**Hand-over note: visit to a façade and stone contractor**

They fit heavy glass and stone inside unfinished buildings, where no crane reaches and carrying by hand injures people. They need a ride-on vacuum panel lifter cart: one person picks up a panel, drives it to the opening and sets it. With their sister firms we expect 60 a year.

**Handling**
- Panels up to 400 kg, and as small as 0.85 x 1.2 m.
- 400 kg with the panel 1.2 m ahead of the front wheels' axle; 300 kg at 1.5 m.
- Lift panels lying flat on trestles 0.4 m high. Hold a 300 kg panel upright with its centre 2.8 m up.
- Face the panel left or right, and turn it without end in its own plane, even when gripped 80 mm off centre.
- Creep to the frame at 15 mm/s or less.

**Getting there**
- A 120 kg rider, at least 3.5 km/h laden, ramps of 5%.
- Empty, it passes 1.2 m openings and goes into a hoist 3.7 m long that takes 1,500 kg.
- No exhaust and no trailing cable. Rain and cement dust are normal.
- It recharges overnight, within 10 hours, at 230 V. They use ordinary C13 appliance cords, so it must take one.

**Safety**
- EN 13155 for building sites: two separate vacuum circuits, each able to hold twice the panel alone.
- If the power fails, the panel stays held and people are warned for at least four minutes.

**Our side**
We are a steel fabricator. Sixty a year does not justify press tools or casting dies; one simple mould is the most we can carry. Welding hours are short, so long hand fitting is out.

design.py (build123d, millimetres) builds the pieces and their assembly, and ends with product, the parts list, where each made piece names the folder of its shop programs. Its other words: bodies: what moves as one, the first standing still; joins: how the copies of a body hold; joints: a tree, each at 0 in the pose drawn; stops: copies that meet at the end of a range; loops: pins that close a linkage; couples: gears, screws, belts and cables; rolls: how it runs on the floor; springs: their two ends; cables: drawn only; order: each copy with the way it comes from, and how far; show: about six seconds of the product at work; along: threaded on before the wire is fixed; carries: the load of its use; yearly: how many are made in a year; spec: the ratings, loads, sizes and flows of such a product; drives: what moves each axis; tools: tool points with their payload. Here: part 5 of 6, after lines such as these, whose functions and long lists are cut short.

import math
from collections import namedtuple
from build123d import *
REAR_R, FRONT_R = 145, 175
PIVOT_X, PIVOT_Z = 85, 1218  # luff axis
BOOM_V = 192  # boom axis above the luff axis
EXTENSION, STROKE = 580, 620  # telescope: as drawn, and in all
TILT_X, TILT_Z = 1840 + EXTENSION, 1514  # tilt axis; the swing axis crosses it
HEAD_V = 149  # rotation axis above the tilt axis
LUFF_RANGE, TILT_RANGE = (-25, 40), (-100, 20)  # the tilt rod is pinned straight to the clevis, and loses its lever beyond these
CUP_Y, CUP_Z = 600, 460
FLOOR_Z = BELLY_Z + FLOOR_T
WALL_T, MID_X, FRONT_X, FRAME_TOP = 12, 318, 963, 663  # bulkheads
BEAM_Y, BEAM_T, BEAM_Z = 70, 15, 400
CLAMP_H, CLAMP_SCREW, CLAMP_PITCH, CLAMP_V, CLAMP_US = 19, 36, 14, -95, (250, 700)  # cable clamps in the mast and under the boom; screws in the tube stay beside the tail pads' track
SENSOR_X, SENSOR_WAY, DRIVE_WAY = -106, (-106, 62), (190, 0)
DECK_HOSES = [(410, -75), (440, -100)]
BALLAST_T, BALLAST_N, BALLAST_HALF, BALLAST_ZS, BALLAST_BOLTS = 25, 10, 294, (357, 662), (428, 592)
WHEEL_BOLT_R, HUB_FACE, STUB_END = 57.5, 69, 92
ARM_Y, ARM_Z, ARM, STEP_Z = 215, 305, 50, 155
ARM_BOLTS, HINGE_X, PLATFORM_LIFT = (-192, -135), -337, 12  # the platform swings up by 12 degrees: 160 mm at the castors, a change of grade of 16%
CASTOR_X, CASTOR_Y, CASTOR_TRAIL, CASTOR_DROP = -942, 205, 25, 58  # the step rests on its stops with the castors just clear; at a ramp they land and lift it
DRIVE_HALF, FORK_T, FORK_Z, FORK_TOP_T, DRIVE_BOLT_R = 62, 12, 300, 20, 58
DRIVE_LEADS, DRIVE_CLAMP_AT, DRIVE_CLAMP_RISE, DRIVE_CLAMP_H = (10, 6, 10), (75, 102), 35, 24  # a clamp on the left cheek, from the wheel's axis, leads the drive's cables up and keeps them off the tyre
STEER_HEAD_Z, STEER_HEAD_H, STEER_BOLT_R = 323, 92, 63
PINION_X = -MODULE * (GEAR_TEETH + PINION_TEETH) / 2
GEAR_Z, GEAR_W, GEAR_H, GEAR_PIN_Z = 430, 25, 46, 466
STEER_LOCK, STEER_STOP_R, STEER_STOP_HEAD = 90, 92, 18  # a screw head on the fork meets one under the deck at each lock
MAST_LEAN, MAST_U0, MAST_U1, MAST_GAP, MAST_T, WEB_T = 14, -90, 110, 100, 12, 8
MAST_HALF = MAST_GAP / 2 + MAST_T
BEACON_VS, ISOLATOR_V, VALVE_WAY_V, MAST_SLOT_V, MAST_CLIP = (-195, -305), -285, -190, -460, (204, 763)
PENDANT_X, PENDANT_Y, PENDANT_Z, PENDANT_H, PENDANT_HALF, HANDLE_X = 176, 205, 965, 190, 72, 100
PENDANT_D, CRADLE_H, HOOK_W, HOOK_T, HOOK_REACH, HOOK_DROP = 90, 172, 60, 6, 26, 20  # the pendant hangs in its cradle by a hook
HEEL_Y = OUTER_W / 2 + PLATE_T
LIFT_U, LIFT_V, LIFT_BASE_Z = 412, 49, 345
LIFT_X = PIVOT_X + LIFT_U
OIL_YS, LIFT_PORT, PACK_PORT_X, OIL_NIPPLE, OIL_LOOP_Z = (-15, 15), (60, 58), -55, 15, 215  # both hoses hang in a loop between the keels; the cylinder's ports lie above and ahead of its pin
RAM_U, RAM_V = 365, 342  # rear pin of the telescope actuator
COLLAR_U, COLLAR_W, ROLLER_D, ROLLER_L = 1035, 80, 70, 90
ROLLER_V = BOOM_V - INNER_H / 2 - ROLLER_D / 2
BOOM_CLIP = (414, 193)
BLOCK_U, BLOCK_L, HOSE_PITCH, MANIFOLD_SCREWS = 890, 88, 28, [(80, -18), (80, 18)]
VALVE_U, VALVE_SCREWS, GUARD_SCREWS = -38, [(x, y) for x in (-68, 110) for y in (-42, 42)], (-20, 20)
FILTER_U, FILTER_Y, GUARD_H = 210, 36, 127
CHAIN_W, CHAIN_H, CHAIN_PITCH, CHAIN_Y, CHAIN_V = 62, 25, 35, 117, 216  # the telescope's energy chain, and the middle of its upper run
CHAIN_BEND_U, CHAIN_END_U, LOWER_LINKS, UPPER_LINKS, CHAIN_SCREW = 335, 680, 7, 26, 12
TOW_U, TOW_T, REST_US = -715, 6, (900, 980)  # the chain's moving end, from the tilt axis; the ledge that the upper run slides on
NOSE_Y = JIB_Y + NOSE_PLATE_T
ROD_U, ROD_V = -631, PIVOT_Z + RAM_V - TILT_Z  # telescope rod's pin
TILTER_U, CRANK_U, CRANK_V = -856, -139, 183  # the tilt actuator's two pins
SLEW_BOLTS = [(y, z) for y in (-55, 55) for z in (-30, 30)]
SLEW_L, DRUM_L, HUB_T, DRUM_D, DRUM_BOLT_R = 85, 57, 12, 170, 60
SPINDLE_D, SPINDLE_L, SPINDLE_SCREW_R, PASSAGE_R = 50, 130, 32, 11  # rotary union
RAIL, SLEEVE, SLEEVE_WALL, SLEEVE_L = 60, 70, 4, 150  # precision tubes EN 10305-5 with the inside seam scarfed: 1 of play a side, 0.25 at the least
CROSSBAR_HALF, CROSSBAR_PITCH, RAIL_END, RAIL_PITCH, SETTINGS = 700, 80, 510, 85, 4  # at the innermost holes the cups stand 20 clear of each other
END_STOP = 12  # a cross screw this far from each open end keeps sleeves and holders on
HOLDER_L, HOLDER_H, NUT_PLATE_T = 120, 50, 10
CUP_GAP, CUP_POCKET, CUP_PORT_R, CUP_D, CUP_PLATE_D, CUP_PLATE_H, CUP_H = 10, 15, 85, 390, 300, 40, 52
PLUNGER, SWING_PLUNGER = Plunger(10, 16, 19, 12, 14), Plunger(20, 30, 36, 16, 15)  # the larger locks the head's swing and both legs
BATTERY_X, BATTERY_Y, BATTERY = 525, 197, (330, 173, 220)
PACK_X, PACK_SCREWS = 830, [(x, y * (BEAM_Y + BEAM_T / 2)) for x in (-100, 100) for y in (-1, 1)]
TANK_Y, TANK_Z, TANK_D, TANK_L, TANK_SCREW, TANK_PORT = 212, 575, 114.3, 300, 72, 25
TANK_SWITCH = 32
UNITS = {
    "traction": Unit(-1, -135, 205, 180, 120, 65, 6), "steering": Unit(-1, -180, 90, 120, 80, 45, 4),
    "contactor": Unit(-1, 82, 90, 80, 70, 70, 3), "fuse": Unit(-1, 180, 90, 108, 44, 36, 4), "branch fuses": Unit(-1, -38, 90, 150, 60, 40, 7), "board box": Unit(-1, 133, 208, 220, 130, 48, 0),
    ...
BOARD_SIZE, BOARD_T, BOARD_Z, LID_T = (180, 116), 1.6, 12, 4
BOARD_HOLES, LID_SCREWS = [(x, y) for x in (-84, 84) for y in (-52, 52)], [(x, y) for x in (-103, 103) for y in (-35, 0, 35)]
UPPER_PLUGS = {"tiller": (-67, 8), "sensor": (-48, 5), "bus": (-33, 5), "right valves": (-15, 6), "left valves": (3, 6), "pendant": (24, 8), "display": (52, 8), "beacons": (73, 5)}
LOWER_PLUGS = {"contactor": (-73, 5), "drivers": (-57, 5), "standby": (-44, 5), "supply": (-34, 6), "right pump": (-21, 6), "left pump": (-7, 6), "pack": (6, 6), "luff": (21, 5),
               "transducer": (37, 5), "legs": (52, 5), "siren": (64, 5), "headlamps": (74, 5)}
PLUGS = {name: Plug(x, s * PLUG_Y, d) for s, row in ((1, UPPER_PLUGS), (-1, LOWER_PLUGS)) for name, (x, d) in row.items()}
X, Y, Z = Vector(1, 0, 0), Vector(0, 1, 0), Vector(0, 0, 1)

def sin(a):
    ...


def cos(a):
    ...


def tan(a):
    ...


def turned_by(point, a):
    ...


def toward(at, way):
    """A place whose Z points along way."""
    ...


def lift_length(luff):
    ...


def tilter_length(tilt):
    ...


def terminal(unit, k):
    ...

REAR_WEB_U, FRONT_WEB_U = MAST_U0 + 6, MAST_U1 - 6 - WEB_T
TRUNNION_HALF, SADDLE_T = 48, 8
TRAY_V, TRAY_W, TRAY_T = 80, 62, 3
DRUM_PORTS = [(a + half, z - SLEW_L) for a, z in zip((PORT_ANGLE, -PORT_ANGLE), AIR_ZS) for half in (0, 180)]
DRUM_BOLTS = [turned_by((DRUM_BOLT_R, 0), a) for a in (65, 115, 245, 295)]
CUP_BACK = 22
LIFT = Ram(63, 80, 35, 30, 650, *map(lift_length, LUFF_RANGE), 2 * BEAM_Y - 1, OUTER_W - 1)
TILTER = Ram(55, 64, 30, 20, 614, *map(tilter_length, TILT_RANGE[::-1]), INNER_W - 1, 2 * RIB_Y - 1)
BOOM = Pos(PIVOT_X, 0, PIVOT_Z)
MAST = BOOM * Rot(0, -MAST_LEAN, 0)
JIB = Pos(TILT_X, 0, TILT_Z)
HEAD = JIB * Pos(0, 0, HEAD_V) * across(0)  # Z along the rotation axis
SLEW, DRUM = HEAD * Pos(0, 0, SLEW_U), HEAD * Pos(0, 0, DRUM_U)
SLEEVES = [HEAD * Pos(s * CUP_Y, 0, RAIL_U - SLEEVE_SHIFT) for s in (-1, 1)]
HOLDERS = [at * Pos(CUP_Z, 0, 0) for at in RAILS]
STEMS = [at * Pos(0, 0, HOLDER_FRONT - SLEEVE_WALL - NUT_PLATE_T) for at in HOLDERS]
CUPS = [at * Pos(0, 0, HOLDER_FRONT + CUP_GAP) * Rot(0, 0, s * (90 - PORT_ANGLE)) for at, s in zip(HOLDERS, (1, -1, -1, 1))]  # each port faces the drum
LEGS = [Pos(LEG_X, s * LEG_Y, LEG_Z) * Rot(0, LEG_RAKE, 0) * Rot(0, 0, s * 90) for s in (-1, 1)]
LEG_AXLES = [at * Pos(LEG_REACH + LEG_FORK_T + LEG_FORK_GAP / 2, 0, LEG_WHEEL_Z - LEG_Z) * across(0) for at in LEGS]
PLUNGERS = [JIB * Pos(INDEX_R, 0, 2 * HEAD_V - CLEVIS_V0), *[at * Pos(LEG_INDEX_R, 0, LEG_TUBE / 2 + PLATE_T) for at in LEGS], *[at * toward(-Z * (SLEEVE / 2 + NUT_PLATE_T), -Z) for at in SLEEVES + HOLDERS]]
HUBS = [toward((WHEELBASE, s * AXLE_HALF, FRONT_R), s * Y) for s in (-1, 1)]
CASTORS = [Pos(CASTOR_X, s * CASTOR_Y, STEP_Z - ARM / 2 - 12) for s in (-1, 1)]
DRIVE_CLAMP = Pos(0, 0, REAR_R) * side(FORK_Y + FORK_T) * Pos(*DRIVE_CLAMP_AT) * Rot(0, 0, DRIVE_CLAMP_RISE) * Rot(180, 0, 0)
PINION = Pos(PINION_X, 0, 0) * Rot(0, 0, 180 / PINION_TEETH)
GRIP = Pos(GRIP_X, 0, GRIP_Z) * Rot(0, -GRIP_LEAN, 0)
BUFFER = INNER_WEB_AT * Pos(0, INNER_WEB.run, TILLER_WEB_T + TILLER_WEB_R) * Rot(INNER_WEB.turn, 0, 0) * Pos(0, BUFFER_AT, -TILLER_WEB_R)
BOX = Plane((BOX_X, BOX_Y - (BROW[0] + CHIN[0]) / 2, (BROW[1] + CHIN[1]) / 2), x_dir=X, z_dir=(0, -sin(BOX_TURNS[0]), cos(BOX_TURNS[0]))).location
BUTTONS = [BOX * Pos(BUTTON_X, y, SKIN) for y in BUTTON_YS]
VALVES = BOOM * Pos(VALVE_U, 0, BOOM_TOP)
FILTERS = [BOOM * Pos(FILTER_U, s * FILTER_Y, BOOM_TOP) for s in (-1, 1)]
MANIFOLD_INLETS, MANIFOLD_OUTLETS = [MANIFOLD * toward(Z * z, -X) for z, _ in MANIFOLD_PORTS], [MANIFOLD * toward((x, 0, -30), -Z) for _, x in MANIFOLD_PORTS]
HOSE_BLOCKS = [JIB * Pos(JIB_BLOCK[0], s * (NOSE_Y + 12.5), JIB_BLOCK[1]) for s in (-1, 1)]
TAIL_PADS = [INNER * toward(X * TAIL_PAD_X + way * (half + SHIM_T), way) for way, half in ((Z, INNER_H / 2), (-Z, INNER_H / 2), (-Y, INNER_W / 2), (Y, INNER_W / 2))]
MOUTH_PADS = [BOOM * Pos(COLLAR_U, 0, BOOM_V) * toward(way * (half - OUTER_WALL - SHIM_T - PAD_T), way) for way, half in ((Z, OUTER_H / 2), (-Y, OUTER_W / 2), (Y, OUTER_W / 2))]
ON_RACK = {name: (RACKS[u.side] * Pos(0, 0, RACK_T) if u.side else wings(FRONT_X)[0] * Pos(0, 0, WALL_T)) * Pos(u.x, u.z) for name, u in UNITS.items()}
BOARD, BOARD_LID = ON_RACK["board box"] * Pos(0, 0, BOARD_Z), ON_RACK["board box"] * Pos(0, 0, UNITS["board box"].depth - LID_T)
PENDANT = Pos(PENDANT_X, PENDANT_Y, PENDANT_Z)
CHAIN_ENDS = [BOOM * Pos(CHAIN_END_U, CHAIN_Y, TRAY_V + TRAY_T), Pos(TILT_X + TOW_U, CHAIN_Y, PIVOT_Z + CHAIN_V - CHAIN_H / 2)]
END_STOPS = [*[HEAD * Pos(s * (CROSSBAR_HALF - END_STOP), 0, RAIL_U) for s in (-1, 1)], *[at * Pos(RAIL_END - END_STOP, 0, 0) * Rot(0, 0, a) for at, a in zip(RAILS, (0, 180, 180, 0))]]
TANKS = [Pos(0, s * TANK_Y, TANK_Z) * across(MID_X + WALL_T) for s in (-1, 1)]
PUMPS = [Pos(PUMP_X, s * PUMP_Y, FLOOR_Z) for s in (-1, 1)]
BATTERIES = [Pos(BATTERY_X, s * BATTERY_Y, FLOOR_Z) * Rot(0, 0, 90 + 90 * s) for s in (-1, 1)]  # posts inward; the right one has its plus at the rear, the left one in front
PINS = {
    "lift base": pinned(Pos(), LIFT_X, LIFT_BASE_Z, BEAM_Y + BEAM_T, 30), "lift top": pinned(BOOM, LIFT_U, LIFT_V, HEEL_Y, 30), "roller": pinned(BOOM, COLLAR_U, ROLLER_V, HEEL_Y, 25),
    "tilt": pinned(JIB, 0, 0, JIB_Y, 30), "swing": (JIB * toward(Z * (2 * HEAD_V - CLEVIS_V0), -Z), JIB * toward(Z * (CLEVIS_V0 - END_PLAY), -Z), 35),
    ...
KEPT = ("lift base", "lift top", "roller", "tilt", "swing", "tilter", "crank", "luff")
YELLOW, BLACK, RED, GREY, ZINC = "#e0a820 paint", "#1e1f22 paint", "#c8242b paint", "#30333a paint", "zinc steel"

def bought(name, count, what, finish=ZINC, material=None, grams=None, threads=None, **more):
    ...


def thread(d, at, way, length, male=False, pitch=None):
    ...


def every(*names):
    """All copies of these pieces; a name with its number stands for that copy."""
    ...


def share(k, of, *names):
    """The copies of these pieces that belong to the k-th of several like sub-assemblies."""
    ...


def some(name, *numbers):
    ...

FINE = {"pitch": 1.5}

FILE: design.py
bought("Blow-off pump", 1, "diaphragm air pump 24 V 10 W, 12 l/min, 1 bar", "black plastic", "PA6", 320)
bought("Valve station", 1, "vacuum valve station, two circuits, each with its own plug, a normally open suction valve and a blow-off valve 24 V 5 W", "black plastic", "aluminium", 2300, [thread(6, (x, s * 58, 30), -s * Y, 12) for s in (-1, 1) for x in GUARD_SCREWS])
bought("Vacuum filter", 2, "vacuum line filter 40 micron with water trap and gauge port", "black plastic", "PA6", 130, [thread(6, (0, 0, 0), -Z, 6, True), thread(14, (0, 0, 85), -Z, 11, **FINE)])
bought("Vacuum transducer", 2, "vacuum transducer 0 to -1 bar, 24 V, output 0.5 to 4.5 V, M14x1.5", "aluminium", "aluminium", 120, [thread(14, (0, 0, 0), -Z, 9, True, **FINE)])
bought("Vacuum switch", 2, "adjustable vacuum switch, closed while the vacuum is weak, 24 V, M14x1.5", "aluminium", "aluminium", 60, [thread(14, (0, 0, 0), -Z, 9, True, **FINE)])
LIFTER = "hydraulic cylinder 63/35 x 440, 180 bar, with PTFE-lined eyes, load-holding valve, a 24 V pressure transducer on each side of the piston and stroke sensor"
bought("Lift barrel", 1, LIFTER, BLACK, "steel", 12500)
bought("Lift rod", 1, LIFTER, "chrome", "steel, hard chromed", 7000)
PUSHER = "electro-hydraulic actuator 50/30 x 620, 24 V 500 W, 80 bar, with pilot check valves and stroke sensor"
bought("Telescope barrel", 1, PUSHER, GREY, "steel", 17000, [thread(12, (COLLAR_U - RAM_U, s * TRUNNION_HALF, 0), -s * Y, 15) for s in (-1, 1)])
bought("Telescope rod", 1, PUSHER, "chrome", "steel, hard chromed", 4900)
TIPPER = "electro-hydraulic actuator 55/30 x 400, 24 V 500 W, 180 bar, with PTFE-lined eyes, pilot check valves and stroke sensor"
bought("Tilt barrel", 1, TIPPER, GREY, "steel", 14000)
bought("Tilt rod", 1, TIPPER, "chrome", "steel, hard chromed", 4200)
ROTATOR = "worm slewing drive gearbox 62:1, 400 N m, self-locking, on a crossed roller bearing for 2800 N m of tilt, with planetary gear motor 24 V 250 W and Hall encoder"
bought("Rotator housing", 1, ROTATOR, BLACK, "ductile iron", 8500, [thread(12, (*c, 0), Z, 26) for c in SLEW_BOLTS])
bought("Rotator ring", 1, ROTATOR, BLACK, "steel", 3500, [thread(12, (*c, SLEW_L), -Z, 26) for c in DRUM_BOLTS])
bought("Rotator flange", 1, ROTATOR, "aluminium", "aluminium", 300)
bought("Rotator motor", 1, ROTATOR, GREY, "steel", 4500)
bought("Union seal", 3, "ORING 44x3", "black rubber", "rubber NBR")
FITTING_THREAD = [thread(14, (0, 0, 0), -Z, 9, True, **FINE)]
bought("Hose fitting", 16, "push-in fitting M14x1.5, sealant-coated thread, 8 mm tube", "nickel", "brass", 25, FITTING_THREAD)
bought("Capped union", 2, "straight union M14x1.5 with blanking cap", YELLOW, "steel", 45, FITTING_THREAD)
bought("Check valve", 2, "vacuum check valve M14x1.5, 8 mm tube", "brass", "brass", 55, FITTING_THREAD)
SWING_LOCK = "index plunger M30x1.5, hardened pin 20, travel 16, disc knob"
bought("Swing plunger body", 3, SWING_LOCK, ZINC, "zinc steel", 150, [thread(SWING_PLUNGER.thread, (0, 0, 0), -Z, SWING_PLUNGER.reach, True, **FINE)])
bought("Swing plunger knob", 3, SWING_LOCK, "#c8242b plastic", "steel pin with a PA6 knob", 185)
bought("Plunger body", 6, "index plunger M16x1.5, pin 10, travel 12, disc knob", ZINC, "zinc steel", 45, [thread(16, (0, 0, 0), -Z, 14, True, **FINE)])
bought("Plunger knob", 6, "index plunger M16x1.5, pin 10, travel 12, disc knob", "#c8242b plastic", "steel pin with a PA6 knob", 65)
bought("Battery", 2, "AGM lead-acid battery 12 V 105 Ah", "dark grey plastic", "lead in PP", 31000)
bought("Vacuum pump", 2, "diaphragm vacuum pump 24 V 60 W, 32 l/min", "aluminium", "aluminium", 2100)
bought("Power pack", 1, "hydraulic power pack 24 V 2 kW, 5 l tank, double-acting, with reversing valve, relief valve set to 140 bar", GREY, "steel", 19000)
for name, count, what, finish, grams in (
        ("Traction controller", 1, "traction controller 24 V 150 A with brake output and enable input", "aluminium", 1700), ("Steering controller", 1, "power steering controller 24 V 25 A with torque and enable inputs", "aluminium", 600),
        ("Main contactor", 1, "main contactor 24 V 200 A, coil 24 V 8 W, with NC mirror contact and 250 ohm precharge resistor", "black plastic", 550), ("Main fuse", 1, "fuse holder with strip fuses 160 A, 20 A and 20 A", "black plastic", 160),
        ("Branch fuses", 1, "fuse box with fuses 25 A, 30 A, 30 A, 15 A and 15 A, and a return bar", "black plastic", 300),
        ("Charger", 1, "battery charger 230 V 400 W, output 24 V, sealed", "aluminium", 2600), ("Converter", 1, "DC converter 24 V to 24 V 15 A, isolated", "aluminium", 350),
        ("Standby supply", 1, "standby supply 24 V 15 A, with a sealed 1.2 Ah battery, remote on/off input and its own power-fail buzzer", "aluminium", 1400), ("Pump controller", 1, "pump motor speed controller 24 V 150 A with ramps, CAN and enable input", "aluminium", 1200),
        ("Reversing driver", 3, "reversing motor driver 24 V 600 W with speed control and enable input, for motors that start at twice their rated current", "aluminium", 300)):
    bought(name, count, what, finish, "aluminium" if finish == "aluminium" else "PBT-GF30", grams)
bought("Board box", 1, "flanged enclosure 220 x 130 x 44, IP65, with gasket and board bosses", "light grey plastic", "PC with brass inserts", 330,
       [*[thread(3, (*c, BOARD_Z), -Z, 7) for c in BOARD_HOLES], *[thread(4, (*c, UNITS["board box"].depth - LID_T), -Z, 10) for c in LID_SCREWS]])
bought("Board box lid", 1, f"split cable entry plate for {len(PLUGS)} leads with plugs, IP65, middle part", "light grey plastic", "PC and TPE", 100)
for name, row in (("Upper entry bar", UPPER_PLUGS), ("Lower entry bar", LOWER_PLUGS)):
    bought(name, 1, f"closing bar of a split cable entry plate, with {len(row)} half seals, IP65", "light grey plastic", "PC and TPE", 22)

# ---------------------------------------------------------------- bodies and joints
# Each pin is listed with its cap and screws
PIN_COPIES = {name: [pin_copy, cap_copy, f"Pin screw-{k + 1}"] for k, (name, pin_copy, cap_copy) in enumerate(zip(
    PINS, every("Lift base pin", "Lift top pin", "Roller pin", "Tilt pin", "Swing pin", "Ram pin", "Rod pin", "Jib pin", "Crank pin", "Leg pin", "Luff pin"), every("Pin cap", "Small pin cap", "Large pin cap")))}
for k, name in enumerate(KEPT):
    PIN_COPIES[name].append(f"Keeper screw-{k + 1}")
HANDS = ("right", "left")
CORNERS = ("right upper", "right lower", "left upper", "left lower")
LOCKS = ("swivel", "right leg", "left leg", "right rail", "left rail", *[f"{c} holder" for c in CORNERS])
LOCK_BODIES, LOCK_KNOBS = every("Swing plunger body", "Plunger body"), every("Swing plunger knob", "Plunger knob")
LOCK_TRAVEL = {lock: (SWING_PLUNGER if lock in LOCKS[:3] else PLUNGER).travel for lock in LOCKS}
BODIES = {
    "chassis": ["Floor-1"],
    "steering": every("Kingpin", "Kingpin nut", "Taper bearing cone", "Fork crown", "Fork cheek", "Drive motor", "Drive bolt", "Steering gear", "Gear pin", "Tiller cheek", "Tiller outer web", "Tiller inner web",
                      "Tiller hub", "Tiller bolt", "Tiller nut", "Tiller head", "Belly button", "Tiller head screw", "Tiller flag", "Elbow spacer", "Elbow bolt", "Elbow nut", "Torque sensor", "Steering stop",
                      "Drive shim", "Drive cable clamp", "Drive clamp screw", "Tiller shim", "Tiller buffer"),
    "platform": every("Arm top", "Arm bush", "Arm slope", "Arm foot", "Platform rung", "Tread", "Platform end", "Castor pad", "Castor stem", "Arm bolt", *some("Platform nut", 5, 6)),
    "pendant": every("Pendant", "Pendant stop button"),
    "drive wheel": every("Drive wheel"),
    "steering pinion": every("Steering motor shaft", "Steering pinion", "Pinion pin"),
    "boom": every("Outer tube", "Boom end", "Heel plate", "Collar plate", "Collar bridge", "Saddle ear", "Saddle bolt", "Hose manifold", "Manifold screw", *some("Hose fitting", 13, 14, 15, 16), "Mouth pad", "Mouth shim", "Pad washer", "Mouth pad screw", "Valve station", "Valve screw", "Valve guard",
                  "Guard screw", "Vacuum filter", "Vacuum transducer", "Cable tray", "Cable guide", "Tray screw", "Chain rest", "Chain lower run", *share(0, 2, "Chain screw", "Chain nut"),
                  "Hose clip-2", "Clip screw-2", *some("Cable clamp", 2, 3), *some("Clamp screw", 3, 4, 5, 6),
                  "Blow-off pump", "Blow-off pump screw", "Telescope barrel", *some("Shim ring", 5, 6), *PIN_COPIES["luff"], *PIN_COPIES["lift top"], *PIN_COPIES["roller"], *PIN_COPIES["ram"]),
    "roller": every("Roller", "Roller bush"),
    "lift barrel": every("Lift barrel"), "lift rod": every("Lift rod"),
    "jib": every("Inner tube", "Tail shim", "Tail pad", "Tail pad screw", "Jib plate", "Jib end", "Jib web", "Jib spacer", "Jib bolt", "Jib nut", "Right hose block", "Left hose block", "Cable clip", "Clip screw-3",
                 "Capped union", "Nose plate", "Tow plate", "Chain upper run", *share(1, 2, "Chain screw", "Chain nut"), "Telescope rod", *PIN_COPIES["rod"], *PIN_COPIES["tilter"], *PIN_COPIES["tilt"]),
    "tilt barrel": every("Tilt barrel"), "tilt rod": every("Tilt rod"),
    "clevis": every("Clevis rib", "Clevis bottom", "Clevis top", "Clevis back", "Tilt bush", LOCK_BODIES[0], *PIN_COPIES["crank"], *PIN_COPIES["swing"]),
    "swivel": every("Swivel plate", "Swivel tube", "Swivel face", "Swing bush", "Rotator housing", "Rotator flange", "Rotator motor", "Rotator screw", "Union spindle", "Spindle screw", "Union seal", *some("Hose fitting", 3, 4)),
    "frame": every("Rotator ring", "Union drum", "Hub plate", "Crossbar", "Frame screw", *some("Hose fitting", 5, 6, 7, 8), *share(0, 3, "End stop screw", "End stop nut")),
}
for k, hand in enumerate(HANDS):
    BODIES[f"{hand} wheel"] = share(k, 2, "Hub", "Hub bearing outer", "Front rim", "Front tyre", "Wheel bolt")
    BODIES[f"{hand} leg"] = share(k, 2, "Leg cheek", "Leg root", "Leg tube", "Leg fork cheek", "Leg fork top", "Leg wheel bearings", "Leg axle", "Leg axle nut") + share(k, 3, "Shim ring") + [LOCK_BODIES[k + 1], *PIN_COPIES[f"{hand} leg"]]
    BODIES[f"{hand} leg wheel"] = share(k, 2, "Leg wheel")
    BODIES[f"{hand} castor"] = share(k, 2, "Castor fork")
    BODIES[f"{hand} castor wheel"] = share(k, 2, "Castor wheel")
    BODIES[f"{hand} rail"] = share(k, 2, "Rail sleeve", "Rail", "Strap packer", "Rail strap", "Sleeve plunger plate", "Gib screw", "Gib nut") + share(k + 1, 3, "End stop screw", "End stop nut") + [LOCK_BODIES[k + 3]]
for k, corner in enumerate(CORNERS):
    BODIES[f"{corner} holder"] = share(k, 4, "Holder", "Holder divider", "Stem guide", "Holder plunger plate", "Cup spring") + [LOCK_BODIES[k + 5]]
    BODIES[f"{corner} cup"] = share(k, 4, "Cup stem", "Stem washer", "Stem nut", "Cup plate", "Cup seal") + [f"Hose fitting-{k + 9}"]
for k, lock in enumerate(LOCKS):
    BODIES[f"{lock} knob"] = [LOCK_KNOBS[k]]


def spot(place, x=0, y=0, z=0):
    return [round(v, 2) for v in (place * Pos(x, y, z)).position]


def way_of(place, local=Z):
    return [round(v, 4) + 0 for v in (place * Pos(local)).position - place.position]


def joint(name, kind, on, moves, at, axis, travel=None, **more):
    return {"name": name, "type": kind, "on": on, "moves": moves, "at": list(at), "axis": list(axis), **({"range": list(travel)} if travel else {}), **more}


def stop(name, at, *between):
    return {"joint": name, "at": at, "between": list(between)}


def stroke(ram, length):
    return round(ram.closed - length, 2), round(ram.open - length, 2)


def unlocked(lock):
    return {"after": {f"{lock} lock": LOCK_TRAVEL[lock]}}


JOINTS = [
    joint("steer", "hinge", "chassis", "steering", (0, 0, STEER_HEAD_Z), Z, (-STEER_LOCK, STEER_LOCK)),
    joint("travel", "hinge", "steering", "drive wheel", (0, 0, REAR_R), Y),
    joint("steering motor", "hinge", "chassis", "steering pinion", (PINION_X, 0, GEAR_Z), Z),
    joint("platform", "hinge", "chassis", "platform", (HINGE_X, 0, ARM_Z), Y, (0, PLATFORM_LIFT)),
    joint("pendant", "slide", "chassis", "pendant", spot(PENDANT), Z, (0, PENDANT_H), comes_out=True),
    joint("luff", "hinge", "chassis", "boom", spot(BOOM), -Y, LUFF_RANGE),
    joint("lift swing", "hinge", "chassis", "lift barrel", (LIFT_X, 0, LIFT_BASE_Z), -Y, (-2, 7)),
    joint("lift stroke", "slide", "lift barrel", "lift rod", spot(BOOM, LIFT_U, 0, LIFT_V), Z, stroke(LIFT, lift_length(0))),
    joint("telescope", "slide", "boom", "jib", spot(BOOM, COLLAR_U, 0, BOOM_V), X, (-EXTENSION, STROKE - EXTENSION)),
    joint("roller", "hinge", "boom", "roller", spot(BOOM, COLLAR_U, 0, ROLLER_V), Y),
    joint("tilt", "hinge", "jib", "clevis", spot(JIB), -Y, TILT_RANGE),
    joint("tilter swing", "hinge", "jib", "tilt barrel", spot(JIB, TILTER_U, 0, CRANK_V), -Y, (-6, 4)),
    joint("tilter stroke", "slide", "tilt barrel", "tilt rod", spot(JIB, CRANK_U, 0, CRANK_V), X, stroke(TILTER, tilter_length(0))),
    joint("swing", "hinge", "clevis", "swivel", spot(HEAD), Z, (-90, 90), holds_by=[LOCK_KNOBS[0], "Swivel plate-2"], **unlocked("swivel")),
    joint("rotate", "hinge", "swivel", "frame", spot(DRUM), X),
]
SLEEVE_OUT, HOLDER_OUT = CROSSBAR_HALF - END_STOP - 5 - SLEEVE_L / 2 - CUP_Y, RAIL_END - END_STOP - 5 - HOLDER_H / 2 - CUP_Z  # from the outer index hole to the stop screw's head
STOPS = [
    *[stop("telescope", end, "Telescope rod-1", "Telescope barrel-1") for end in (-EXTENSION, STROKE - EXTENSION)],
    stop("steer", STEER_LOCK, "Steering stop-1", "Deck stop-1"), stop("steer", -STEER_LOCK, "Steering stop-1", "Deck stop-2"),
    *[stop("platform", end, "Arm top-1", "Hitch tongue-1") for end in (0, PLATFORM_LIFT)], stop("pendant", 0, "Pendant-1", "Pendant cradle-1"),
    *[stop(f"{hand} rail setting", SLEEVE_OUT, f"Rail sleeve-{k + 1}", f"End stop screw-{k + 1}") for k, hand in enumerate(HANDS)],
    *[stop(f"{corner} setting", HOLDER_OUT, f"Holder-{k + 1}", f"End stop screw-{k + 3}") for k, corner in enumerate(CORNERS)],
]
for k, hand in enumerate(HANDS):
    s = 2 * k - 1
    JOINTS += [
        joint(f"{hand} wheel", "hinge", "chassis", f"{hand} wheel", spot(HUBS[k], z=HUB_FACE), Y),
        joint(f"{hand} leg fold", "hinge", "chassis", f"{hand} leg", spot(LEGS[k]), way_of(LEGS[k], s * Z), (0, 90), holds_by=[LOCK_KNOBS[k + 1], f"Leg sector-{k + 2}"], **unlocked(f"{hand} leg")),
        joint(f"{hand} leg wheel", "hinge", f"{hand} leg", f"{hand} leg wheel", spot(LEG_AXLES[k]), Y),
        joint(f"{hand} castor", "hinge", "platform", f"{hand} castor", spot(CASTORS[k]), Z),
        joint(f"{hand} castor wheel", "hinge", f"{hand} castor", f"{hand} castor wheel", spot(CASTORS[k], -CASTOR_TRAIL, 0, -CASTOR_DROP), Y),
        joint(f"{hand} rail setting", "slide", "frame", f"{hand} rail", spot(SLEEVES[k]), s * Y, ((DRUM_D - 12 + SLEEVE_L) / 2 - CUP_Y, SLEEVE_OUT), holds_by=[LOCK_KNOBS[k + 3], "Crossbar-1"], **unlocked(f"{hand} rail")),
    ]
for k, corner in enumerate(CORNERS):
    JOINTS += [
        joint(f"{corner} setting", "slide", f"{HANDS[k // 2]} rail", f"{corner} holder", spot(HOLDERS[k]), way_of(HOLDERS[k], X), (124 - CUP_Z, HOLDER_OUT), holds_by=[LOCK_KNOBS[k + 5], f"Rail-{k + 1}"], **unlocked(f"{corner} holder")),
        joint(f"{corner} cup", "slide", f"{corner} holder", f"{corner} cup", spot(STEMS[k]), X, (-CUP_GAP, 0)),
    ]
for k, lock in enumerate(LOCKS):  # each plunger's own spring holds its pin in
    JOINTS.append(joint(f"{lock} lock", "slide", lock.replace("swivel", "clevis"), f"{lock} knob", spot(PLUNGERS[k]), way_of(PLUNGERS[k]), (0, LOCK_TRAVEL[lock]), holds_by=[LOCK_KNOBS[k], LOCK_BODIES[k]]))

# ---------------------------------------------------------------- joins; welds are MIG, those of the display box TIG
JOINS = []


def join(kind, firsts, seconds):
    JOINS.extend([a, b, kind] for a in every(*firsts) for b in every(*seconds))


def join_pairs(kind, firsts, seconds):
    JOINS.extend([a, b, kind] for a, b in zip(firsts, seconds))


join("weld", ["Floor"], ["Sill", "Keel", "Keel web", "Battery tray", "Mid bulkhead", "Front bulkhead"])
join("weld", ["Keel"], ["Rear deck", "Mast seat", "Axle tube", "Keel web"])
join("weld", ["Rear deck"], ["Rear wall", "Platform socket", "Mid bulkhead"])
join("weld", ["Rear wall"], ["Ballast pin", *some("Lid tab", 1, 2)])
join("weld", ["Axle tube"], ["Stub axle", "Axle plate"])
join("weld", ["Fork crown"], ["Fork cheek", "Kingpin"])
join("weld", ["Tiller cheek"], ["Tiller outer web", "Tiller inner web", "Tiller hub"])
join("weld", ["Tiller outer web"], ["Tiller flag"])
join("weld", ["Tiller cheek-1"], ["Elbow spacer"])
join("weld", ["Mast side"], ["Mast rear web", "Mast front web", "Mast foot", "Mast boss"])
join("weld", ["Box wrap"], ["Box side", "Box back"])
join("weld", ["Outer tube"], ["Boom end", "Heel plate", "Collar plate", "Collar bridge", "Chain rest"])
join("weld", ["Collar bridge"], ["Saddle ear"])
join("weld", ["Jib plate"], ["Inner tube", "Jib end", "Jib web", "Jib spacer"])
join("weld", ["Nose plate-2"], ["Tow plate"])
join("weld", ["Clevis rib", "Clevis back"], ["Clevis top", "Clevis bottom"])
join("weld", ["Swivel plate"], ["Swivel tube", "Swivel face"])
join("weld", ["Hub plate"], ["Crossbar"])
join("weld", ["Arm foot"], ["Platform rung-1", "Platform rung-2", "Tread", "Platform end"])
join("weld", ["Arm top"], ["Platform rung-3"])
for k in range(2):
    of = lambda *names: share(k, 2, *names)
    join("weld", of("Keel", "Sill"), of("Mid bulkhead", "Front bulkhead"))
    join_pairs("weld", of("Mid bulkhead", "Front bulkhead", "Front bulkhead"), [f"Lid tab-{k + 3}", *of("Front tab", "Axle plate")])
    join("weld", of("Arm slope"), of("Arm top", "Arm foot"))
    join("weld", of("Arm top"), of("Arm bush"))
    join("weld", of("Hitch tube"), of("Hitch tongue"))
    join("weld", of("Arm foot"), of("Castor pad"))
    join("weld", of("Leg bracket"), of("Leg sector"))
    join("weld", of("Leg root"), of("Leg cheek", "Leg tube"))
    join("weld", of("Leg fork top"), of("Leg fork cheek"))
    join("weld", of("Leg tube"), of("Leg fork cheek")[:1])
    join("weld", of("Nose plate"), [*of("Jib plate"), f"{HANDS[k].title()} hose block"])
    join("weld", of("Rail sleeve"), of("Rail", "Rail strap", "Sleeve plunger plate"))
    join("weld", of("Rail strap"), of("Strap packer"))
    join("weld", of("Tank shell"), of("Tank foot", "Tank head"))
    join("press", of("Hub"), of("Hub bearing outer"))
    join("snap", of("Vacuum display"), ["Box panel"])
for k in range(4):
    join("weld", [f"Holder-{k + 1}"], share(k, 4, "Holder divider", "Stem guide", "Holder plunger plate"))
join_pairs("weld", every("Rail"), every("Strap packer"))
join_pairs("overmould", every("Cup seal"), every("Cup plate"))
join_pairs("press", every("Tilt bush"), every("Clevis rib"))
join("snap", ["Mains inlet"], ["Inlet bracket"])
join("press", ["Mains inlet"], ["Inlet boot", "Inlet cap"])
join("clamp", ["Torque sensor"], ["Kingpin"])
join("press", ["Motor shelf"], ["Shelf bush"])
join_pairs("glue", every("Cup stem"), every("Cup plate"))  # medium thread lock: a worn cup unscrews from its stem, and goes back to be re-lipped
join("press", ["Mast boss"], ["Luff bush"])
join("press", ["Roller"], ["Roller bush"])
join("press", ["Swivel tube"], ["Swing bush"])
join("press", ["Steering head"], ["Taper bearing cup", "Kingpin seal"])
join("press", ["Kingpin"], ["Taper bearing cone"])
join("press", ["Gear pin"], ["Steering gear", "Kingpin"])
join("press", ["Pinion pin"], ["Steering pinion", "Steering motor shaft"])


# ---------------------------------------------------------------- order of assembly
def put(names, way=None, travel=None, **more):
    names = [names] if isinstance(names, str) else names
    return {"put": every(*names), **({"from": list(way), "travel": travel} if way is not None else {}), **more}


def group(name, *steps):
    return {"group": name, "steps": list(steps)}


def outward(name, travel):
    """A right and a left copy, or set of copies, each from its own side."""
    return [put(share(k, 2, name), (2 * k - 1) * Y, travel) for k in range(2)]


def pin_in(name, travel=220):
    pin_copy, cap_copy, screw, *keeper = PIN_COPIES[name]
    way = Vector(way_of(PINS[name][0]))
    return [put(pin_copy, -way, travel), put(cap_copy, way, 15), put(screw, way, 28), *[put(copy, -way, 20) for copy in keeper]]


def end_stop_in(k):
    way = Vector(way_of(END_STOPS[k], Y))
    return [put(f"End stop screw-{k + 1}", way, 80), put(f"End stop nut-{k + 1}", -way, 20)]


def plunger_in(k):
    return put([LOCK_BODIES[k], LOCK_KNOBS[k]], way_of(PLUNGERS[k]), 70)

BOX_OUT, MAST_AHEAD = Vector(way_of(BOX)), Vector(way_of(MAST, X))
ORDER = [
    put("Floor"), put("Battery tray", Z, 20), put("Keel", Z, 500), put("Keel web", Z, 500), put("Mid bulkhead", Z, 600), put("Front bulkhead", Z, 600), *outward("Sill", 60), put("Rear deck", -X, 300), put("Platform socket", -Z, 250),
    put("Rear wall", -X, 60), put("Ballast pin", -X, 50), put("Mast seat", Z, 200), put(["Lid tab", "Front tab"], Z, 30), put("Axle plate", X, 450), put("Axle tube", Y, 700), *outward("Stub axle", 150),
    group("steering head", put("Steering head"), put(["Taper bearing cup-1", "Taper bearing cone-1"], -Z, 50), put("Kingpin seal", -Z, 20), put("Taper bearing cup-2", Z, 50)),
    put("Drive way edging", -Z, 30), put("Deck stop", -Z, 30),
    # the bare fork stands on the press under its crown, and a tube pushes each cone onto the kingpin in turn, by its inner ring
    group("fork", put("Fork crown"), put("Kingpin", Z, 40), put("Fork cheek", -Z, 30), put("@steering head", Z, 480), put("Taper bearing cone-2", Z, 410), put("Kingpin nut", Z, 400),
          put(["Drive motor", "Drive wheel"], -Z, 320), put("Drive shim", -Z, 200), *outward("Drive bolt", 45), put("Drive cable clamp", Y, 30), put("Drive clamp screw", Y, 40), put("Steering stop", Z, 30)),
    put("@fork", -Z, 700), put("Steering head screw", Z, 60), put("Steering gear", Z, 400), put("Gear pin", -Y, 100), put("Shelf post", Z, 330), put("Gear hood", Z, 450),
    group("steering drive", put(["Steering motor", "Steering motor shaft"]), put("Steering pinion", -Z, 70), put("Pinion pin", way_of(PINION, Y), 70), put("Motor shelf", -Z, 90), put("Motor screw", Z, 190), put("Shelf bush", Z, 30)),
    put("@steering drive", Z, 400), put("Shelf bolt", Z, 330), put("Torque sensor", Z, 220),
]
for k, hand in enumerate(HANDS):
    of, out = lambda *names: share(k, 2, *names), (2 * k - 1) * Y
    ORDER += [
        group(f"{hand} hub", put(of("Hub")), put(some("Hub bearing outer", 2 * k + 1) + some("Hub bearing inner", 2 * k + 1), -out, 30), put(of("Hub spacer"), out, 80), put(some("Hub bearing outer", 2 * k + 2) + some("Hub bearing inner", 2 * k + 2), out, 30)),
        put(f"@{hand} hub", out, 120), put(of("Hub cap"), out, 20), put(of("Axle bolt"), out, 40), put(of("Front rim", "Front tyre"), out, 120), put(of("Wheel bolt"), out, 70),
    ]
ORDER += [put(["Lift barrel", "Lift rod"], Z, 520), *pin_in("lift base", 420), put("Pump controller", -X, 60), put(every("Unit screw")[-2:], -X, 70), put("Siren", X, 80), put("Siren screw", X, 80), *outward("Lashing bolt", 25)]
for k, hand in enumerate(HANDS):
    of, out = lambda *names: share(k, 2, *names), (2 * k - 1) * Y
    rack_units = [c for c, u in zip(every("Traction controller", "Steering controller", "Main contactor", "Main fuse", "Branch fuses", "Board box", "Charger", "Converter", "Standby supply", "Reversing driver"), UNITS.values()) if u.side == 2 * k - 1]
    rack_screws = [c for n, c in enumerate(every("Unit screw")) if list(UNITS.values())[n // 2].side == 2 * k - 1]
    ORDER += [
        put(of("Vacuum pump"), path=[[0, 0, 98], list(out * 300)]), put(of("Pump screw"), Z, 40),
        group(f"{hand} tank", put(of("Tank shell")), put(of("Tank foot"), -X, 20), put(of("Tank head"), X, 20), put(of("Check valve", "Vacuum switch") + [f"Hose fitting-{k + 1}"], X, 30)),
        put(f"@{hand} tank", out, 250), put(of("Tank screw"), path=[[30, 0, 0], [0, 0, 70], list(out * 300)]),
        group(f"{hand} rack", put(f"{hand.title()} rack"), put(rack_units, out, 60), put(rack_screws, out, 90), *([put("Logic board", out, 50), put("Board screw", out, 50)] if k == 0 else [])),
        put(f"@{hand} rack", out, 250), put(of("Rack screw"), Z, 30),
    ]
ORDER += [
    put("Earth lock washer", Z, 20), put("Earth lug", Z, 20), put("Earth screw", Z, 30), put("Inlet bracket", Y, 80), put("Inlet screw", Z, 40), put("Mains inlet", Y, 50), put("Inlet boot", -Y, 30), put("Inlet cap", Y, 20),
    put("Power pack", Z, 450), put("Pack screw", Z, 40),
    group("mast", put("Mast foot"), put("Mast side", Z, 40), put("Mast rear web", -X, 300), put("Mast front web", Z * 0.3 + X, 300), put("Mast boss", Y, 150), *outward("Luff bush", 40),
          *outward("Mast way edging", 30), put("Valve way edging", -MAST_AHEAD, 30), put("Cable clamp-1", -MAST_AHEAD, 220), put(some("Clamp screw", 1, 2), -MAST_AHEAD, 220)),
    put("@mast", Z, 700), put("Mast bolt", Z, 60), put("Isolator", -MAST_AHEAD, 60), put("Isolator screw", -MAST_AHEAD, 70), put("Beacon", MAST_AHEAD, 30), put("Hose clip-1", -Y, 30), put("Clip screw-1", -Y, 45),
    group("box", put("Box wrap"), put("Box side-1", -X, 20), put("Box side-2", X, 20), put("Box back", Y, 20), put("Key switch", -Z, 50), put("Panel nut-1", path=[[0, 0, 90], list(BOX_OUT * 200)])),
    put("@box", -Y, 100), put(share(0, 2, "Box screw"), -Y, 60), put("Box way edging-1", -Y, 40),
    group("panel", put("Box panel"), *[put(share(k, 2, "Vacuum display", "Display glass"), BOX_OUT, 60) for k in range(2)], put(["Suction button", "Stop button"], BOX_OUT, 70), put(some("Panel nut", 2, 3), -BOX_OUT, 60)),
    put("@panel", BOX_OUT, 90), put("Panel screw", BOX_OUT, 30),
    put("Pendant cradle", Y, 60), put(share(1, 2, "Box screw"), Y, 60), put("Box way edging-2", Y, 40), put(["Pendant", "Pendant stop button"], path=[[0, 0, HOOK_DROP + 5], [0, 120, 0]]),
    group("tiller", put("Tiller cheek-1"), put("Elbow spacer", Y, 20), put(["Tiller outer web", "Tiller inner web", "Tiller hub"], Y, 70), put("Tiller cheek-2", Y, 20), put("Tiller flag", -Z, 20), put("Elbow bolt", -Y, 100), put("Elbow nut", Y, 30),
          put("Tiller buffer", way_of(BUFFER), 20), put(["Tiller head", "Belly button"], way_of(GRIP), 130), put("Tiller shim", way_of(GRIP, X), 80),
          put(some("Tiller head screw", 1, 3), -Y, 35), put(some("Tiller head screw", 2, 4), Y, 35)),
    put("@tiller", path=[[0, 0, 80], [-400, 0, 0]]), put("Tiller bolt", Y, 100), put("Tiller nut", -Y, 30),
    *[put(f"Ballast plate-{k + 1}", -X, 300) for k in range(BALLAST_N)], put("Ballast washer", -X, 20), put("Ballast bolt", -X, 60),
]
for k, hand in enumerate(HANDS):
    of, out = lambda *names: share(k, 2, *names), (2 * k - 1) * Y
    ORDER += [
        group(f"{hand} bracket", put(of("Leg bracket")), put(of("Leg sector"), out, 30)), put(f"@{hand} bracket", out, 150), put(of("Bracket screw"), out, 150),
        put(of("Leg sensor"), -out, 32), put(of("Leg sensor nut"), -out, 25),
        group(f"{hand} leg", put(of("Leg root")), put(of("Leg cheek")[:1], Z, 20), put(of("Leg cheek")[1:], -Z, 20), put(of("Leg tube"), out, 40), put(of("Leg fork cheek")[:1], out, 20), put(of("Leg fork top"), Z, 20),
              put(of("Leg fork cheek")[1:], out, 20), put(of("Leg wheel", "Leg wheel bearings"), -Z, 120), put(share(k, 3, "Shim ring"), -Z, 70), put(of("Leg axle"), out, 100), put(of("Leg axle nut"), -out, 25)),
        put(f"@{hand} leg", out, 150), *pin_in(f"{hand} leg", 100), plunger_in(k + 1),
    ]
ORDER += [
    group("outer boom", put("Outer tube"), put("Boom end", -X, 20), *outward("Heel plate", 20), put("Collar bridge", Z, 20), put("Saddle ear", Z, 20), *outward("Collar plate", 20), put("Chain rest", Y, 20), put("Hose manifold", -Y, 30), put("Manifold screw", -Y, 45),
          group("inner boom", put("Inner tube"), put("Jib plate-1", -Y, 20), put(["Jib end", "Jib web", "Jib spacer"], Y, 120), put("Jib plate-2", Y, 20), *outward("Nose plate", 20), put("Tow plate", Y, 20),
                put("Right hose block", -Y, 20), put("Left hose block", Y, 20), put("Cable clip", Y, 30), put("Clip screw-3", Y, 45),
                put("Capped union", X, 20), put("Jib bolt", -Y, 180), put("Jib nut", Y, 45),
                *[step for k, at in enumerate(TAIL_PADS) for step in (put(f"Tail shim-{k + 1}", way_of(at), 20), put(f"Tail pad-{k + 1}", way_of(at), 20), put(share(k, 4, "Tail pad screw"), way_of(at), 30))]),
          put("@inner boom", X, 700),
          *[step for k, at in enumerate(MOUTH_PADS) for step in (put(f"Mouth shim-{k + 1}", X, 100), put(f"Mouth pad-{k + 1}", X, 100), put(share(k, 3, "Pad washer"), way_of(at), 20), put(share(k, 3, "Mouth pad screw"), way_of(at), 45))],
          group("roller", put("Roller"), *outward("Roller bush", 35)), put("@roller", -Z, 100), *pin_in("roller"),
          put("Valve station", Z, 120), put("Valve screw", Z, 90), put("Vacuum filter", Z, 200), put("Vacuum transducer", Z, 120), put("Valve guard", Z, 150), put(some("Guard screw", 1, 3), -Y, 40), put(some("Guard screw", 2, 4), Y, 40),
          put(["Telescope barrel", "Telescope rod"], (-cos(10), 0, sin(10)), 600, turn={"at": spot(JIB, ROD_U, 0, ROD_V), "axis": list(Y), "angle": 10}), *pin_in("ram"), *pin_in("rod"), put(some("Shim ring", 5, 6), Z, 50), *outward("Saddle bolt", 45), put("Hose clip-2", -Y, 30), put("Clip screw-2", -Y, 45),
          put(some("Hose fitting", 13, 14), -X, 20), put(some("Hose fitting", 15, 16), -Z, 20), put("Blow-off pump", Z, 220), put("Blow-off pump screw", Z, 220),
          put(some("Cable clamp", 2, 3), -Z, 30), put(some("Clamp screw", 3, 4, 5, 6), -Z, 40)),
    put("@outer boom", Z, 400), *pin_in("luff"), *pin_in("lift top"), put("Cable tray", Y, 100), put(some("Tray screw", 1, 2), Y, 100),
    put("Chain lower run", path=[[0, 0, 40], [0, 100, 0]]), put(some("Chain screw", 1, 2), Z, 40), put("Chain upper run", Z, 40), put(some("Chain screw", 3, 4), Z, 40), put("Chain nut", -Z, 25),
    put("Cable guide", Y, 100), put(some("Tray screw", 3, 4), Y, 100),
    group("wrist", put("Clevis back"), put("Clevis bottom", -Z, 20), put("Clevis top", Z, 20), put("Clevis rib", -X, 220), *outward("Tilt bush", 30),
          group("swivel", put("Swivel tube"), put("Swivel plate-1", -Z, 30), put("Swivel plate-2", Z, 30), put("Swivel face", X, 20), put("Swing bush-1", -Z, 50), put("Swing bush-2", Z, 50),
                group("spindle", put("Union spindle"), *[put(f"Union seal-{k + 1}", X, 60) for k in range(3)], put(some("Hose fitting", 3, 4), -X, 20)), put("@spindle", X, 60), put("Spindle screw", -X, 45),
                put(["Rotator housing", "Rotator ring", "Rotator flange", "Rotator motor"], X, 160), put("Rotator screw", -X, 55)),
          put("@swivel", X, 220), *pin_in("swing"), plunger_in(0)),
    put("@wrist", X, 250), *pin_in("tilt"), put(["Tilt barrel", "Tilt rod"], path=[[-20, 0, 20], [0, 0, 200]]), *pin_in("tilter"), *pin_in("crank"),
    group("drum", put("Union drum"), *[put(f"Hose fitting-{k + 5}", way_of(DRUM * Rot(0, 0, a), X), 30) for k, (a, _) in enumerate(DRUM_PORTS)]), put("@drum", X, 80),
    group("crossbar", put("Crossbar"), put("Hub plate", -X, 20)), put("@crossbar", X, 40), put("Frame screw", X, 110),
]
for k, hand in enumerate(HANDS):
    of, out = lambda *names: share(k, 2, *names), (2 * k - 1) * Y
    ORDER += [group(f"{hand} rail", put(of("Rail sleeve")), put(of("Rail")[:1], Z, 20), put(of("Rail")[1:], -Z, 20), put(of("Sleeve plunger plate"), -X, 20), put(of("Strap packer"), X, 20), put(of("Rail strap"), X, 20)),
              put(f"@{hand} rail", out, 200), put(of("Gib screw"), -X, 30), put(of("Gib nut"), -X, 20), plunger_in(k + 3), *end_stop_in(k)]
for k, corner in enumerate(CORNERS):
    of, out = lambda *names: share(k, 4, *names), Vector(way_of(HOLDERS[k], X))
    ORDER += [group(f"{corner} holder", put(of("Holder")), put(of("Stem guide"), out, 60), put(of("Holder divider"), out, 60), put(of("Holder plunger plate"), -X, 20),
                    group(f"{corner} cup", put(of("Cup plate")), put(of("Cup seal"), X, 40), put([f"Hose fitting-{k + 9}"], -X, 40), put(of("Cup stem"), -X, 50), put(of("Cup spring"), -X, 80)),
                    put(f"@{corner} cup", X, 70), put(of("Stem washer"), path=[[-21, 0, 0], list(out * 60)]), put(of("Stem nut"), path=[[-17, 0, 0], list(out * 60)])),
              put(f"@{corner} holder", out, 300), plunger_in(k + 5), *end_stop_in(k + 2)]
ORDER += [
    group("platform", put("Platform rung-1"), *outward("Arm foot", 20), put("Platform rung-2", Z, 70), put("Arm slope", X, 40), put("Arm top", X, 40), put(some("Arm bush", 1, 3), -Y, 20), put(some("Arm bush", 2, 4), Y, 20), put("Platform rung-3", Z, 70), put("Castor pad", -Z, 20), put("Platform end", -X, 20), put("Tread", Z, 20),
          *[put(share(k, 2, "Castor stem", "Castor fork", "Castor wheel"), -Z, 30) for k in range(2)]),
    *[step for k, hand in enumerate(HANDS) for step in (group(f"{hand} hitch", put(share(k, 2, "Hitch tube")), put(share(k, 2, "Hitch tongue"), -X, 70)), put(f"@{hand} hitch", -X, 170))],
    put(some("Platform bolt", 1, 3), -Y, 160), put(some("Platform bolt", 2, 4), Y, 160), put("@platform", -X, 300), *outward("Arm bolt", 90), put(some("Platform nut", 1, 3, 5), Y, 40), put(some("Platform nut", 2, 4, 6), -Y, 40),
    group("rear lid", put("Rear lid"), put("Tiller sensor", Z, 20), put("Sensor screw", -Z, 25), put("Grommet-3", Z, 20)), put("@rear lid", -X, 900),
    group("front lid", put("Front lid"), put("Headlamp", X, 50), put("Headlamp screw", -X, 25), put(some("Grommet", 1, 2), Z, 20)), put("@front lid", X, 1050),
    put("Lid knob", Z, 30), put(some("Cover screw", 13, 14), X, 30),
]
for k in range(2):  # the batteries go in last, so each comes out behind its side cover alone
    of, out = lambda *names: share(k, 2, *names), (2 * k - 1) * Y
    ORDER += [put(of("Battery"), path=[[0, 0, 98], list(out * 300)]), put(of("Battery stud"), -Z, 280), put(of("Battery nut")[2:], -Z, 30), put(of("Battery bar"), Z, 40), put(of("Battery nut")[:2], Z, 30)]
ORDER += [  # all leads are plugged in before the board box is closed round them
    put("Board box lid", -Y, 40), put("Upper entry bar", path=[[0, 0, 10], [0, -40, 0]]), put("Lower entry bar", path=[[0, 0, -10], [0, -40, 0]]), put("Lid screw", -Y, 25),
    group("right cover", put("Right cover"), put("Rating plate", -Y, 20), put("Rating plate screw", -Y, 20)),
    put("@right cover", path=[[0, -8, 0], [0, 0, 150], [0, -200, 0]]), put("Left cover", path=[[0, 8, 0], [0, 0, 150], [0, 200, 0]]), put(every("Cover screw")[:6], -Y, 30), put(every("Cover screw")[6:12], Y, 30),
]

# ---------------------------------------------------------------- cables and hoses
def cable(d, colour, *route, bend=6):
    """Straight runs with bends of so many diameters' radius between them; a body's name stands before the corners that it carries."""
    body, corners = "chassis", []
    for node in route:
        if isinstance(node, str):
            body = node
        else:
            corners.append((body, Vector(node)))
    runs = [b - a for (_, a), (_, b) in zip(corners, corners[1:])]
    needs = [0, *[bend * d * tan(a.get_angle(b) / 2) for a, b in zip(runs, runs[1:])], 0]
    fits = [min(1, 0.96 * run.length / (a + b or 1)) for run, a, b in zip(runs, needs, needs[1:])]
    through = [(*corners[0], runs[0])]
    for k, (body, at) in enumerate(corners[1:-1]):
        back = max(needs[k + 1] * min(fits[k:k + 2]), 1)
        through += [(body, at - runs[k].normalized() * back, runs[k]), (body, at + runs[k + 1].normalized() * back, runs[k + 1])]
    through.append((*corners[-1], runs[-1]))
    return {"d": d, "finish": f"{colour} rubber", "through": [[body, [round(v, 1) for v in at], [round(v, 3) for v in way.normalized()]] for body, at, way in through]}


def along(place, *points):
    return [spot(place, *p) for p in points]


def tail(place, at=(0, 0, 0), out=40):
    """From a terminal or port straight out."""
    return along(place, at, Vector(at) + Z * out)


def pole(name, k, out=45):
    return tail(ON_RACK[name], terminal(UNITS[name], k), out)


def plug(name, out=78):
    """From a socket on the board, straight out through the box's lid."""
    x, y, _ = PLUGS[name]
    return along(BOARD, *[(x, y, z) for z in (BOARD_T, UNITS["board box"].depth - BOARD_Z + 3, BOARD_T + out)])


def post(hand, sign):
    return tail(BATTERIES[hand], (-sign * 125, 55, BATTERY[2] + 16), 42)


def into_mast(s, u, v, y, top):
    """Over a rack, through the mast's side, and up inside it."""
    return along(MAST, (u, s * 235, v), (u, s * MAST_GAP / 2, v), (u, y, v), (u, y, top))


def through_racks(x, z, right=275, left=275):
    return [(x, -right, z), (x, left, z)]


def to_front(name, k):
    """From the board, up behind the mid bulkhead, through its notch and on over the right tank; k is the lane."""
    start, y = plug(name, 64 + 8 * k), -192 - 8 * k
    return [*start, (MID_X - 16, *start[-1][1:]), (MID_X - 16, y, 654), (MID_X + 20, y, 654), (660, y, 654)]


def to_wheel(k, colour):
    """From the traction controller down through the deck, in a bight that takes up the steering, and through the clamp on the fork into the motor."""
    x, step, lane, seat = 57 - 12 * k, 12 * (k - 1), CLAMP_PITCH * (1 - k), DRIVE_CLAMP_H / 2
    port_x, port_z = turned_by((0.75 * step, 0), DRIVE_CLAMP_RISE + 90)
    return cable(DRIVE_LEADS[k], colour, *pole("traction", 2 + k, 78 - 13 * k), (x, -295 + 13 * k, 580), (x, -55 - step, 580), (112 - 13 * k, step, 560), (100, step, 505), (DRIVE_WAY[0], step, 505), (DRIVE_WAY[0], step, 262 + step),
                 (300, 55, 262 + step), (235, 200, 262 + step), "steering", *along(DRIVE_CLAMP, (50, lane, seat), (-32, lane, seat), (-60, 0.85 * lane + 11, 52)), (port_x, 127, REAR_R + port_z), (port_x, DRIVE_HALF, REAR_R + port_z))


def under_boom(k):
    """Up the mast to its clamp, in a bow that takes up the luff, and through the clamps under the boom."""
    y, u = CLAMP_PITCH * (k - 1), FRONT_WEB_U - 8
    return [*into_mast(1, 14 * k - 6, -598, 15, -420 - 30 * k), *along(MAST, (44, y, -260), (44, y, -185), (u, y, -140), (u, y, -55)), "boom", *along(BOOM, (60, y, 30), (95, y, 114))]


def through_clip(y, high):
    return along(HOSE_BLOCKS[1], (-130, y - NOSE_Y - 12.5, 0.4 * high - 14), (-20, 25, high), (120, 25, high))


def wrist_slack(y, u):
    """A bight beside the jib, which tilt and swing draw out."""
    return along(JIB, (u - 385, y, 130), (u - 300, y, 130), (u - 215, y, -125), (u - 125, y, -125))


LOWER_RUN_U, UPPER_RUN_U = CHAIN_END_U - LOWER_LINKS * CHAIN_PITCH, TILT_X + TOW_U - PIVOT_X - UPPER_LINKS * CHAIN_PITCH


def chain_bend(y, u0, u1):
    """Round the energy chain's bend, which takes up the telescope's stroke."""
    low = TRAY_V + TRAY_T + CHAIN_H / 2
    return along(BOOM, (u0, y, low), (CHAIN_BEND_U, y, low), (CHAIN_BEND_U, y, CHAIN_V), (u1, y, CHAIN_V))


def cable_loop(y):
    """Through the energy chain: back along the tray, round, and forward to the jib."""
    return [*chain_bend(y, CHAIN_END_U + 15, UPPER_RUN_U), "jib", spot(CHAIN_ENDS[1], 4, y - CHAIN_Y, CHAIN_H / 2)]


def vacuum_line(k, colour):
    s, high = 2 * k - 1, HOSE_PITCH / 2 - k * HOSE_PITCH
    tank, (x, y), port = TANKS[k] * Pos(0, 0, TANK_L + 16), DECK_HOSES[k], (-48, 52)[k]
    clip_y, clip_z, lane = -MAST_HALF - 12.5, MAST_CLIP[1] - high, CHAIN_Y - 10 - 10 * k
    outlet = spot(MANIFOLD_OUTLETS[k], z=22)
    lines = [
        cable(8, "black", *along(PUMPS[k], (-66, 0, 113), (-112, 0, 113)), *tail(tank, (0, -TANK_PORT, 46), 36)[::-1]),
        cable(8, "#7d6a55", spot(tank, 0, TANK_PORT, 22), (738, s * TANK_Y, TANK_Z + TANK_PORT), (738, y, 618 + 14 * k), (x, y, 618 + 14 * k), (x, y, clip_z), (300, clip_y, clip_z), (100, clip_y, clip_z), (62 + 10 * k, -52, 850), (8 + 14 * k, -52, 905), (8 + 14 * k, -92, 1120),
              "boom", *along(BOOM, (-100 + 20 * k, -92, 90)), *along(VALVES, (port, -92, 35), (port, -58, 35))),
        cable(8, "black", "boom", *along(VALVES, (100, s * 42, 30), (FILTER_U - VALVE_U - 19, s * 42, 30))),
        cable(8, "#7d6a55", "boom", *along(FILTERS[k], (-23, 0, 72), (-50 - 8 * k, 0, 72)), *along(BOOM, (160 - 8 * k, -95, 334), (330, -HEEL_Y - 12.5, BOOM_CLIP[1] + high), (480, -HEEL_Y - 12.5, BOOM_CLIP[1] + high)), *tail(MANIFOLD_INLETS[k], (0, 0, 22), 320)[::-1]),
        cable(8, "black", "boom", outlet, (*outlet[:2], PIVOT_Z + 96), (outlet[0], lane, PIVOT_Z + 96), *cable_loop(lane), *along(HOSE_BLOCKS[1], (-110, lane - NOSE_Y - 12.5, 0.3 * high - 10), (-45, 0, high), (-8, 0, high), (130, 0, high)), *wrist_slack(104 + 10 * k, 0), *along(JIB, (-40, 170, 20 + high)),
              "swivel", *along(JIB, (62, 150, HEAD_V - s * PASSAGE_R)), *tail(SLEW * toward((0, -s * PASSAGE_R, 0), -Z), (0, 0, 22), 46)[::-1]),
    ]
    for (a, z), cup in zip(DRUM_PORTS[2 * k:], ((2, 1), (3, 0))[k]):  # coiled 8 mm hoses to two opposite cups, drawn as their coil's outside
        lines.append(cable(24, colour, "frame", *tail(DRUM * Rot(0, 0, a) * toward((DRUM_D / 2, 0, z), X), (0, 0, 22), 30), f"{CORNERS[cup]} cup", *tail(CUPS[cup] * toward((-CUP_PORT_R, 0, CUP_BACK), -Z), (0, 0, 22), 70)[::-1]))
    return lines


def oil_hose(y):
    """A hanging loop of 105 radius, 475 long between ports 220 to 226 apart; the cylinder's swing bends it in its own plane."""
    pack, lift = PACK_X + PACK_PORT_X, LIFT_X + LIFT_PORT[1]
    hose = cable(14, "black", (pack, y, BEAM_Z - OIL_NIPPLE), (pack, y, OIL_LOOP_Z), (lift, y, OIL_LOOP_Z), "lift barrel", (lift, y, LIFT_BASE_Z + LIFT_PORT[0] - OIL_NIPPLE), bend=7.5)
    hose["through"][-2][0] = "lift barrel"
    return hose


def valve_lead(k):
    """Each vacuum circuit has its own lead, up the mast and over the heel."""
    s = 2 * k - 1
    return cable(6, "black", *plug(f"{HANDS[k]} valves", 100 + 8 * k), (200, -258 - 8 * k, 640), *into_mast(-1, 6, -591 - 9 * k, -30 + 8 * k, -330), *along(MAST, (-35, 5 * s, VALVE_WAY_V), (-140, 5 * s, VALVE_WAY_V)),
                 "boom", *along(BOOM, (-150, 5 * s, 60), (-182, 5 * s, 110)), *along(VALVES, (-144, 17 * s, 36), (-104, 17 * s, 36)))


def tank_lead(k):
    """The pump's lead goes on to the switch of its own tank."""
    switch = tail(TANKS[k], (TANK_SWITCH, 0, TANK_L + 62), 45)
    return cable(5, "black", *along(PUMPS[k], (80, 0, 86), (80, 0, 152)), (*switch[1][:2], FLOOR_Z + 152), *switch[::-1])


def box_lead(place, depth):
    return cable(4, "black", *tail(BUTTONS[1], (0, 0, -45), -24), *tail(place, (0, 0, -depth), -26)[::-1])
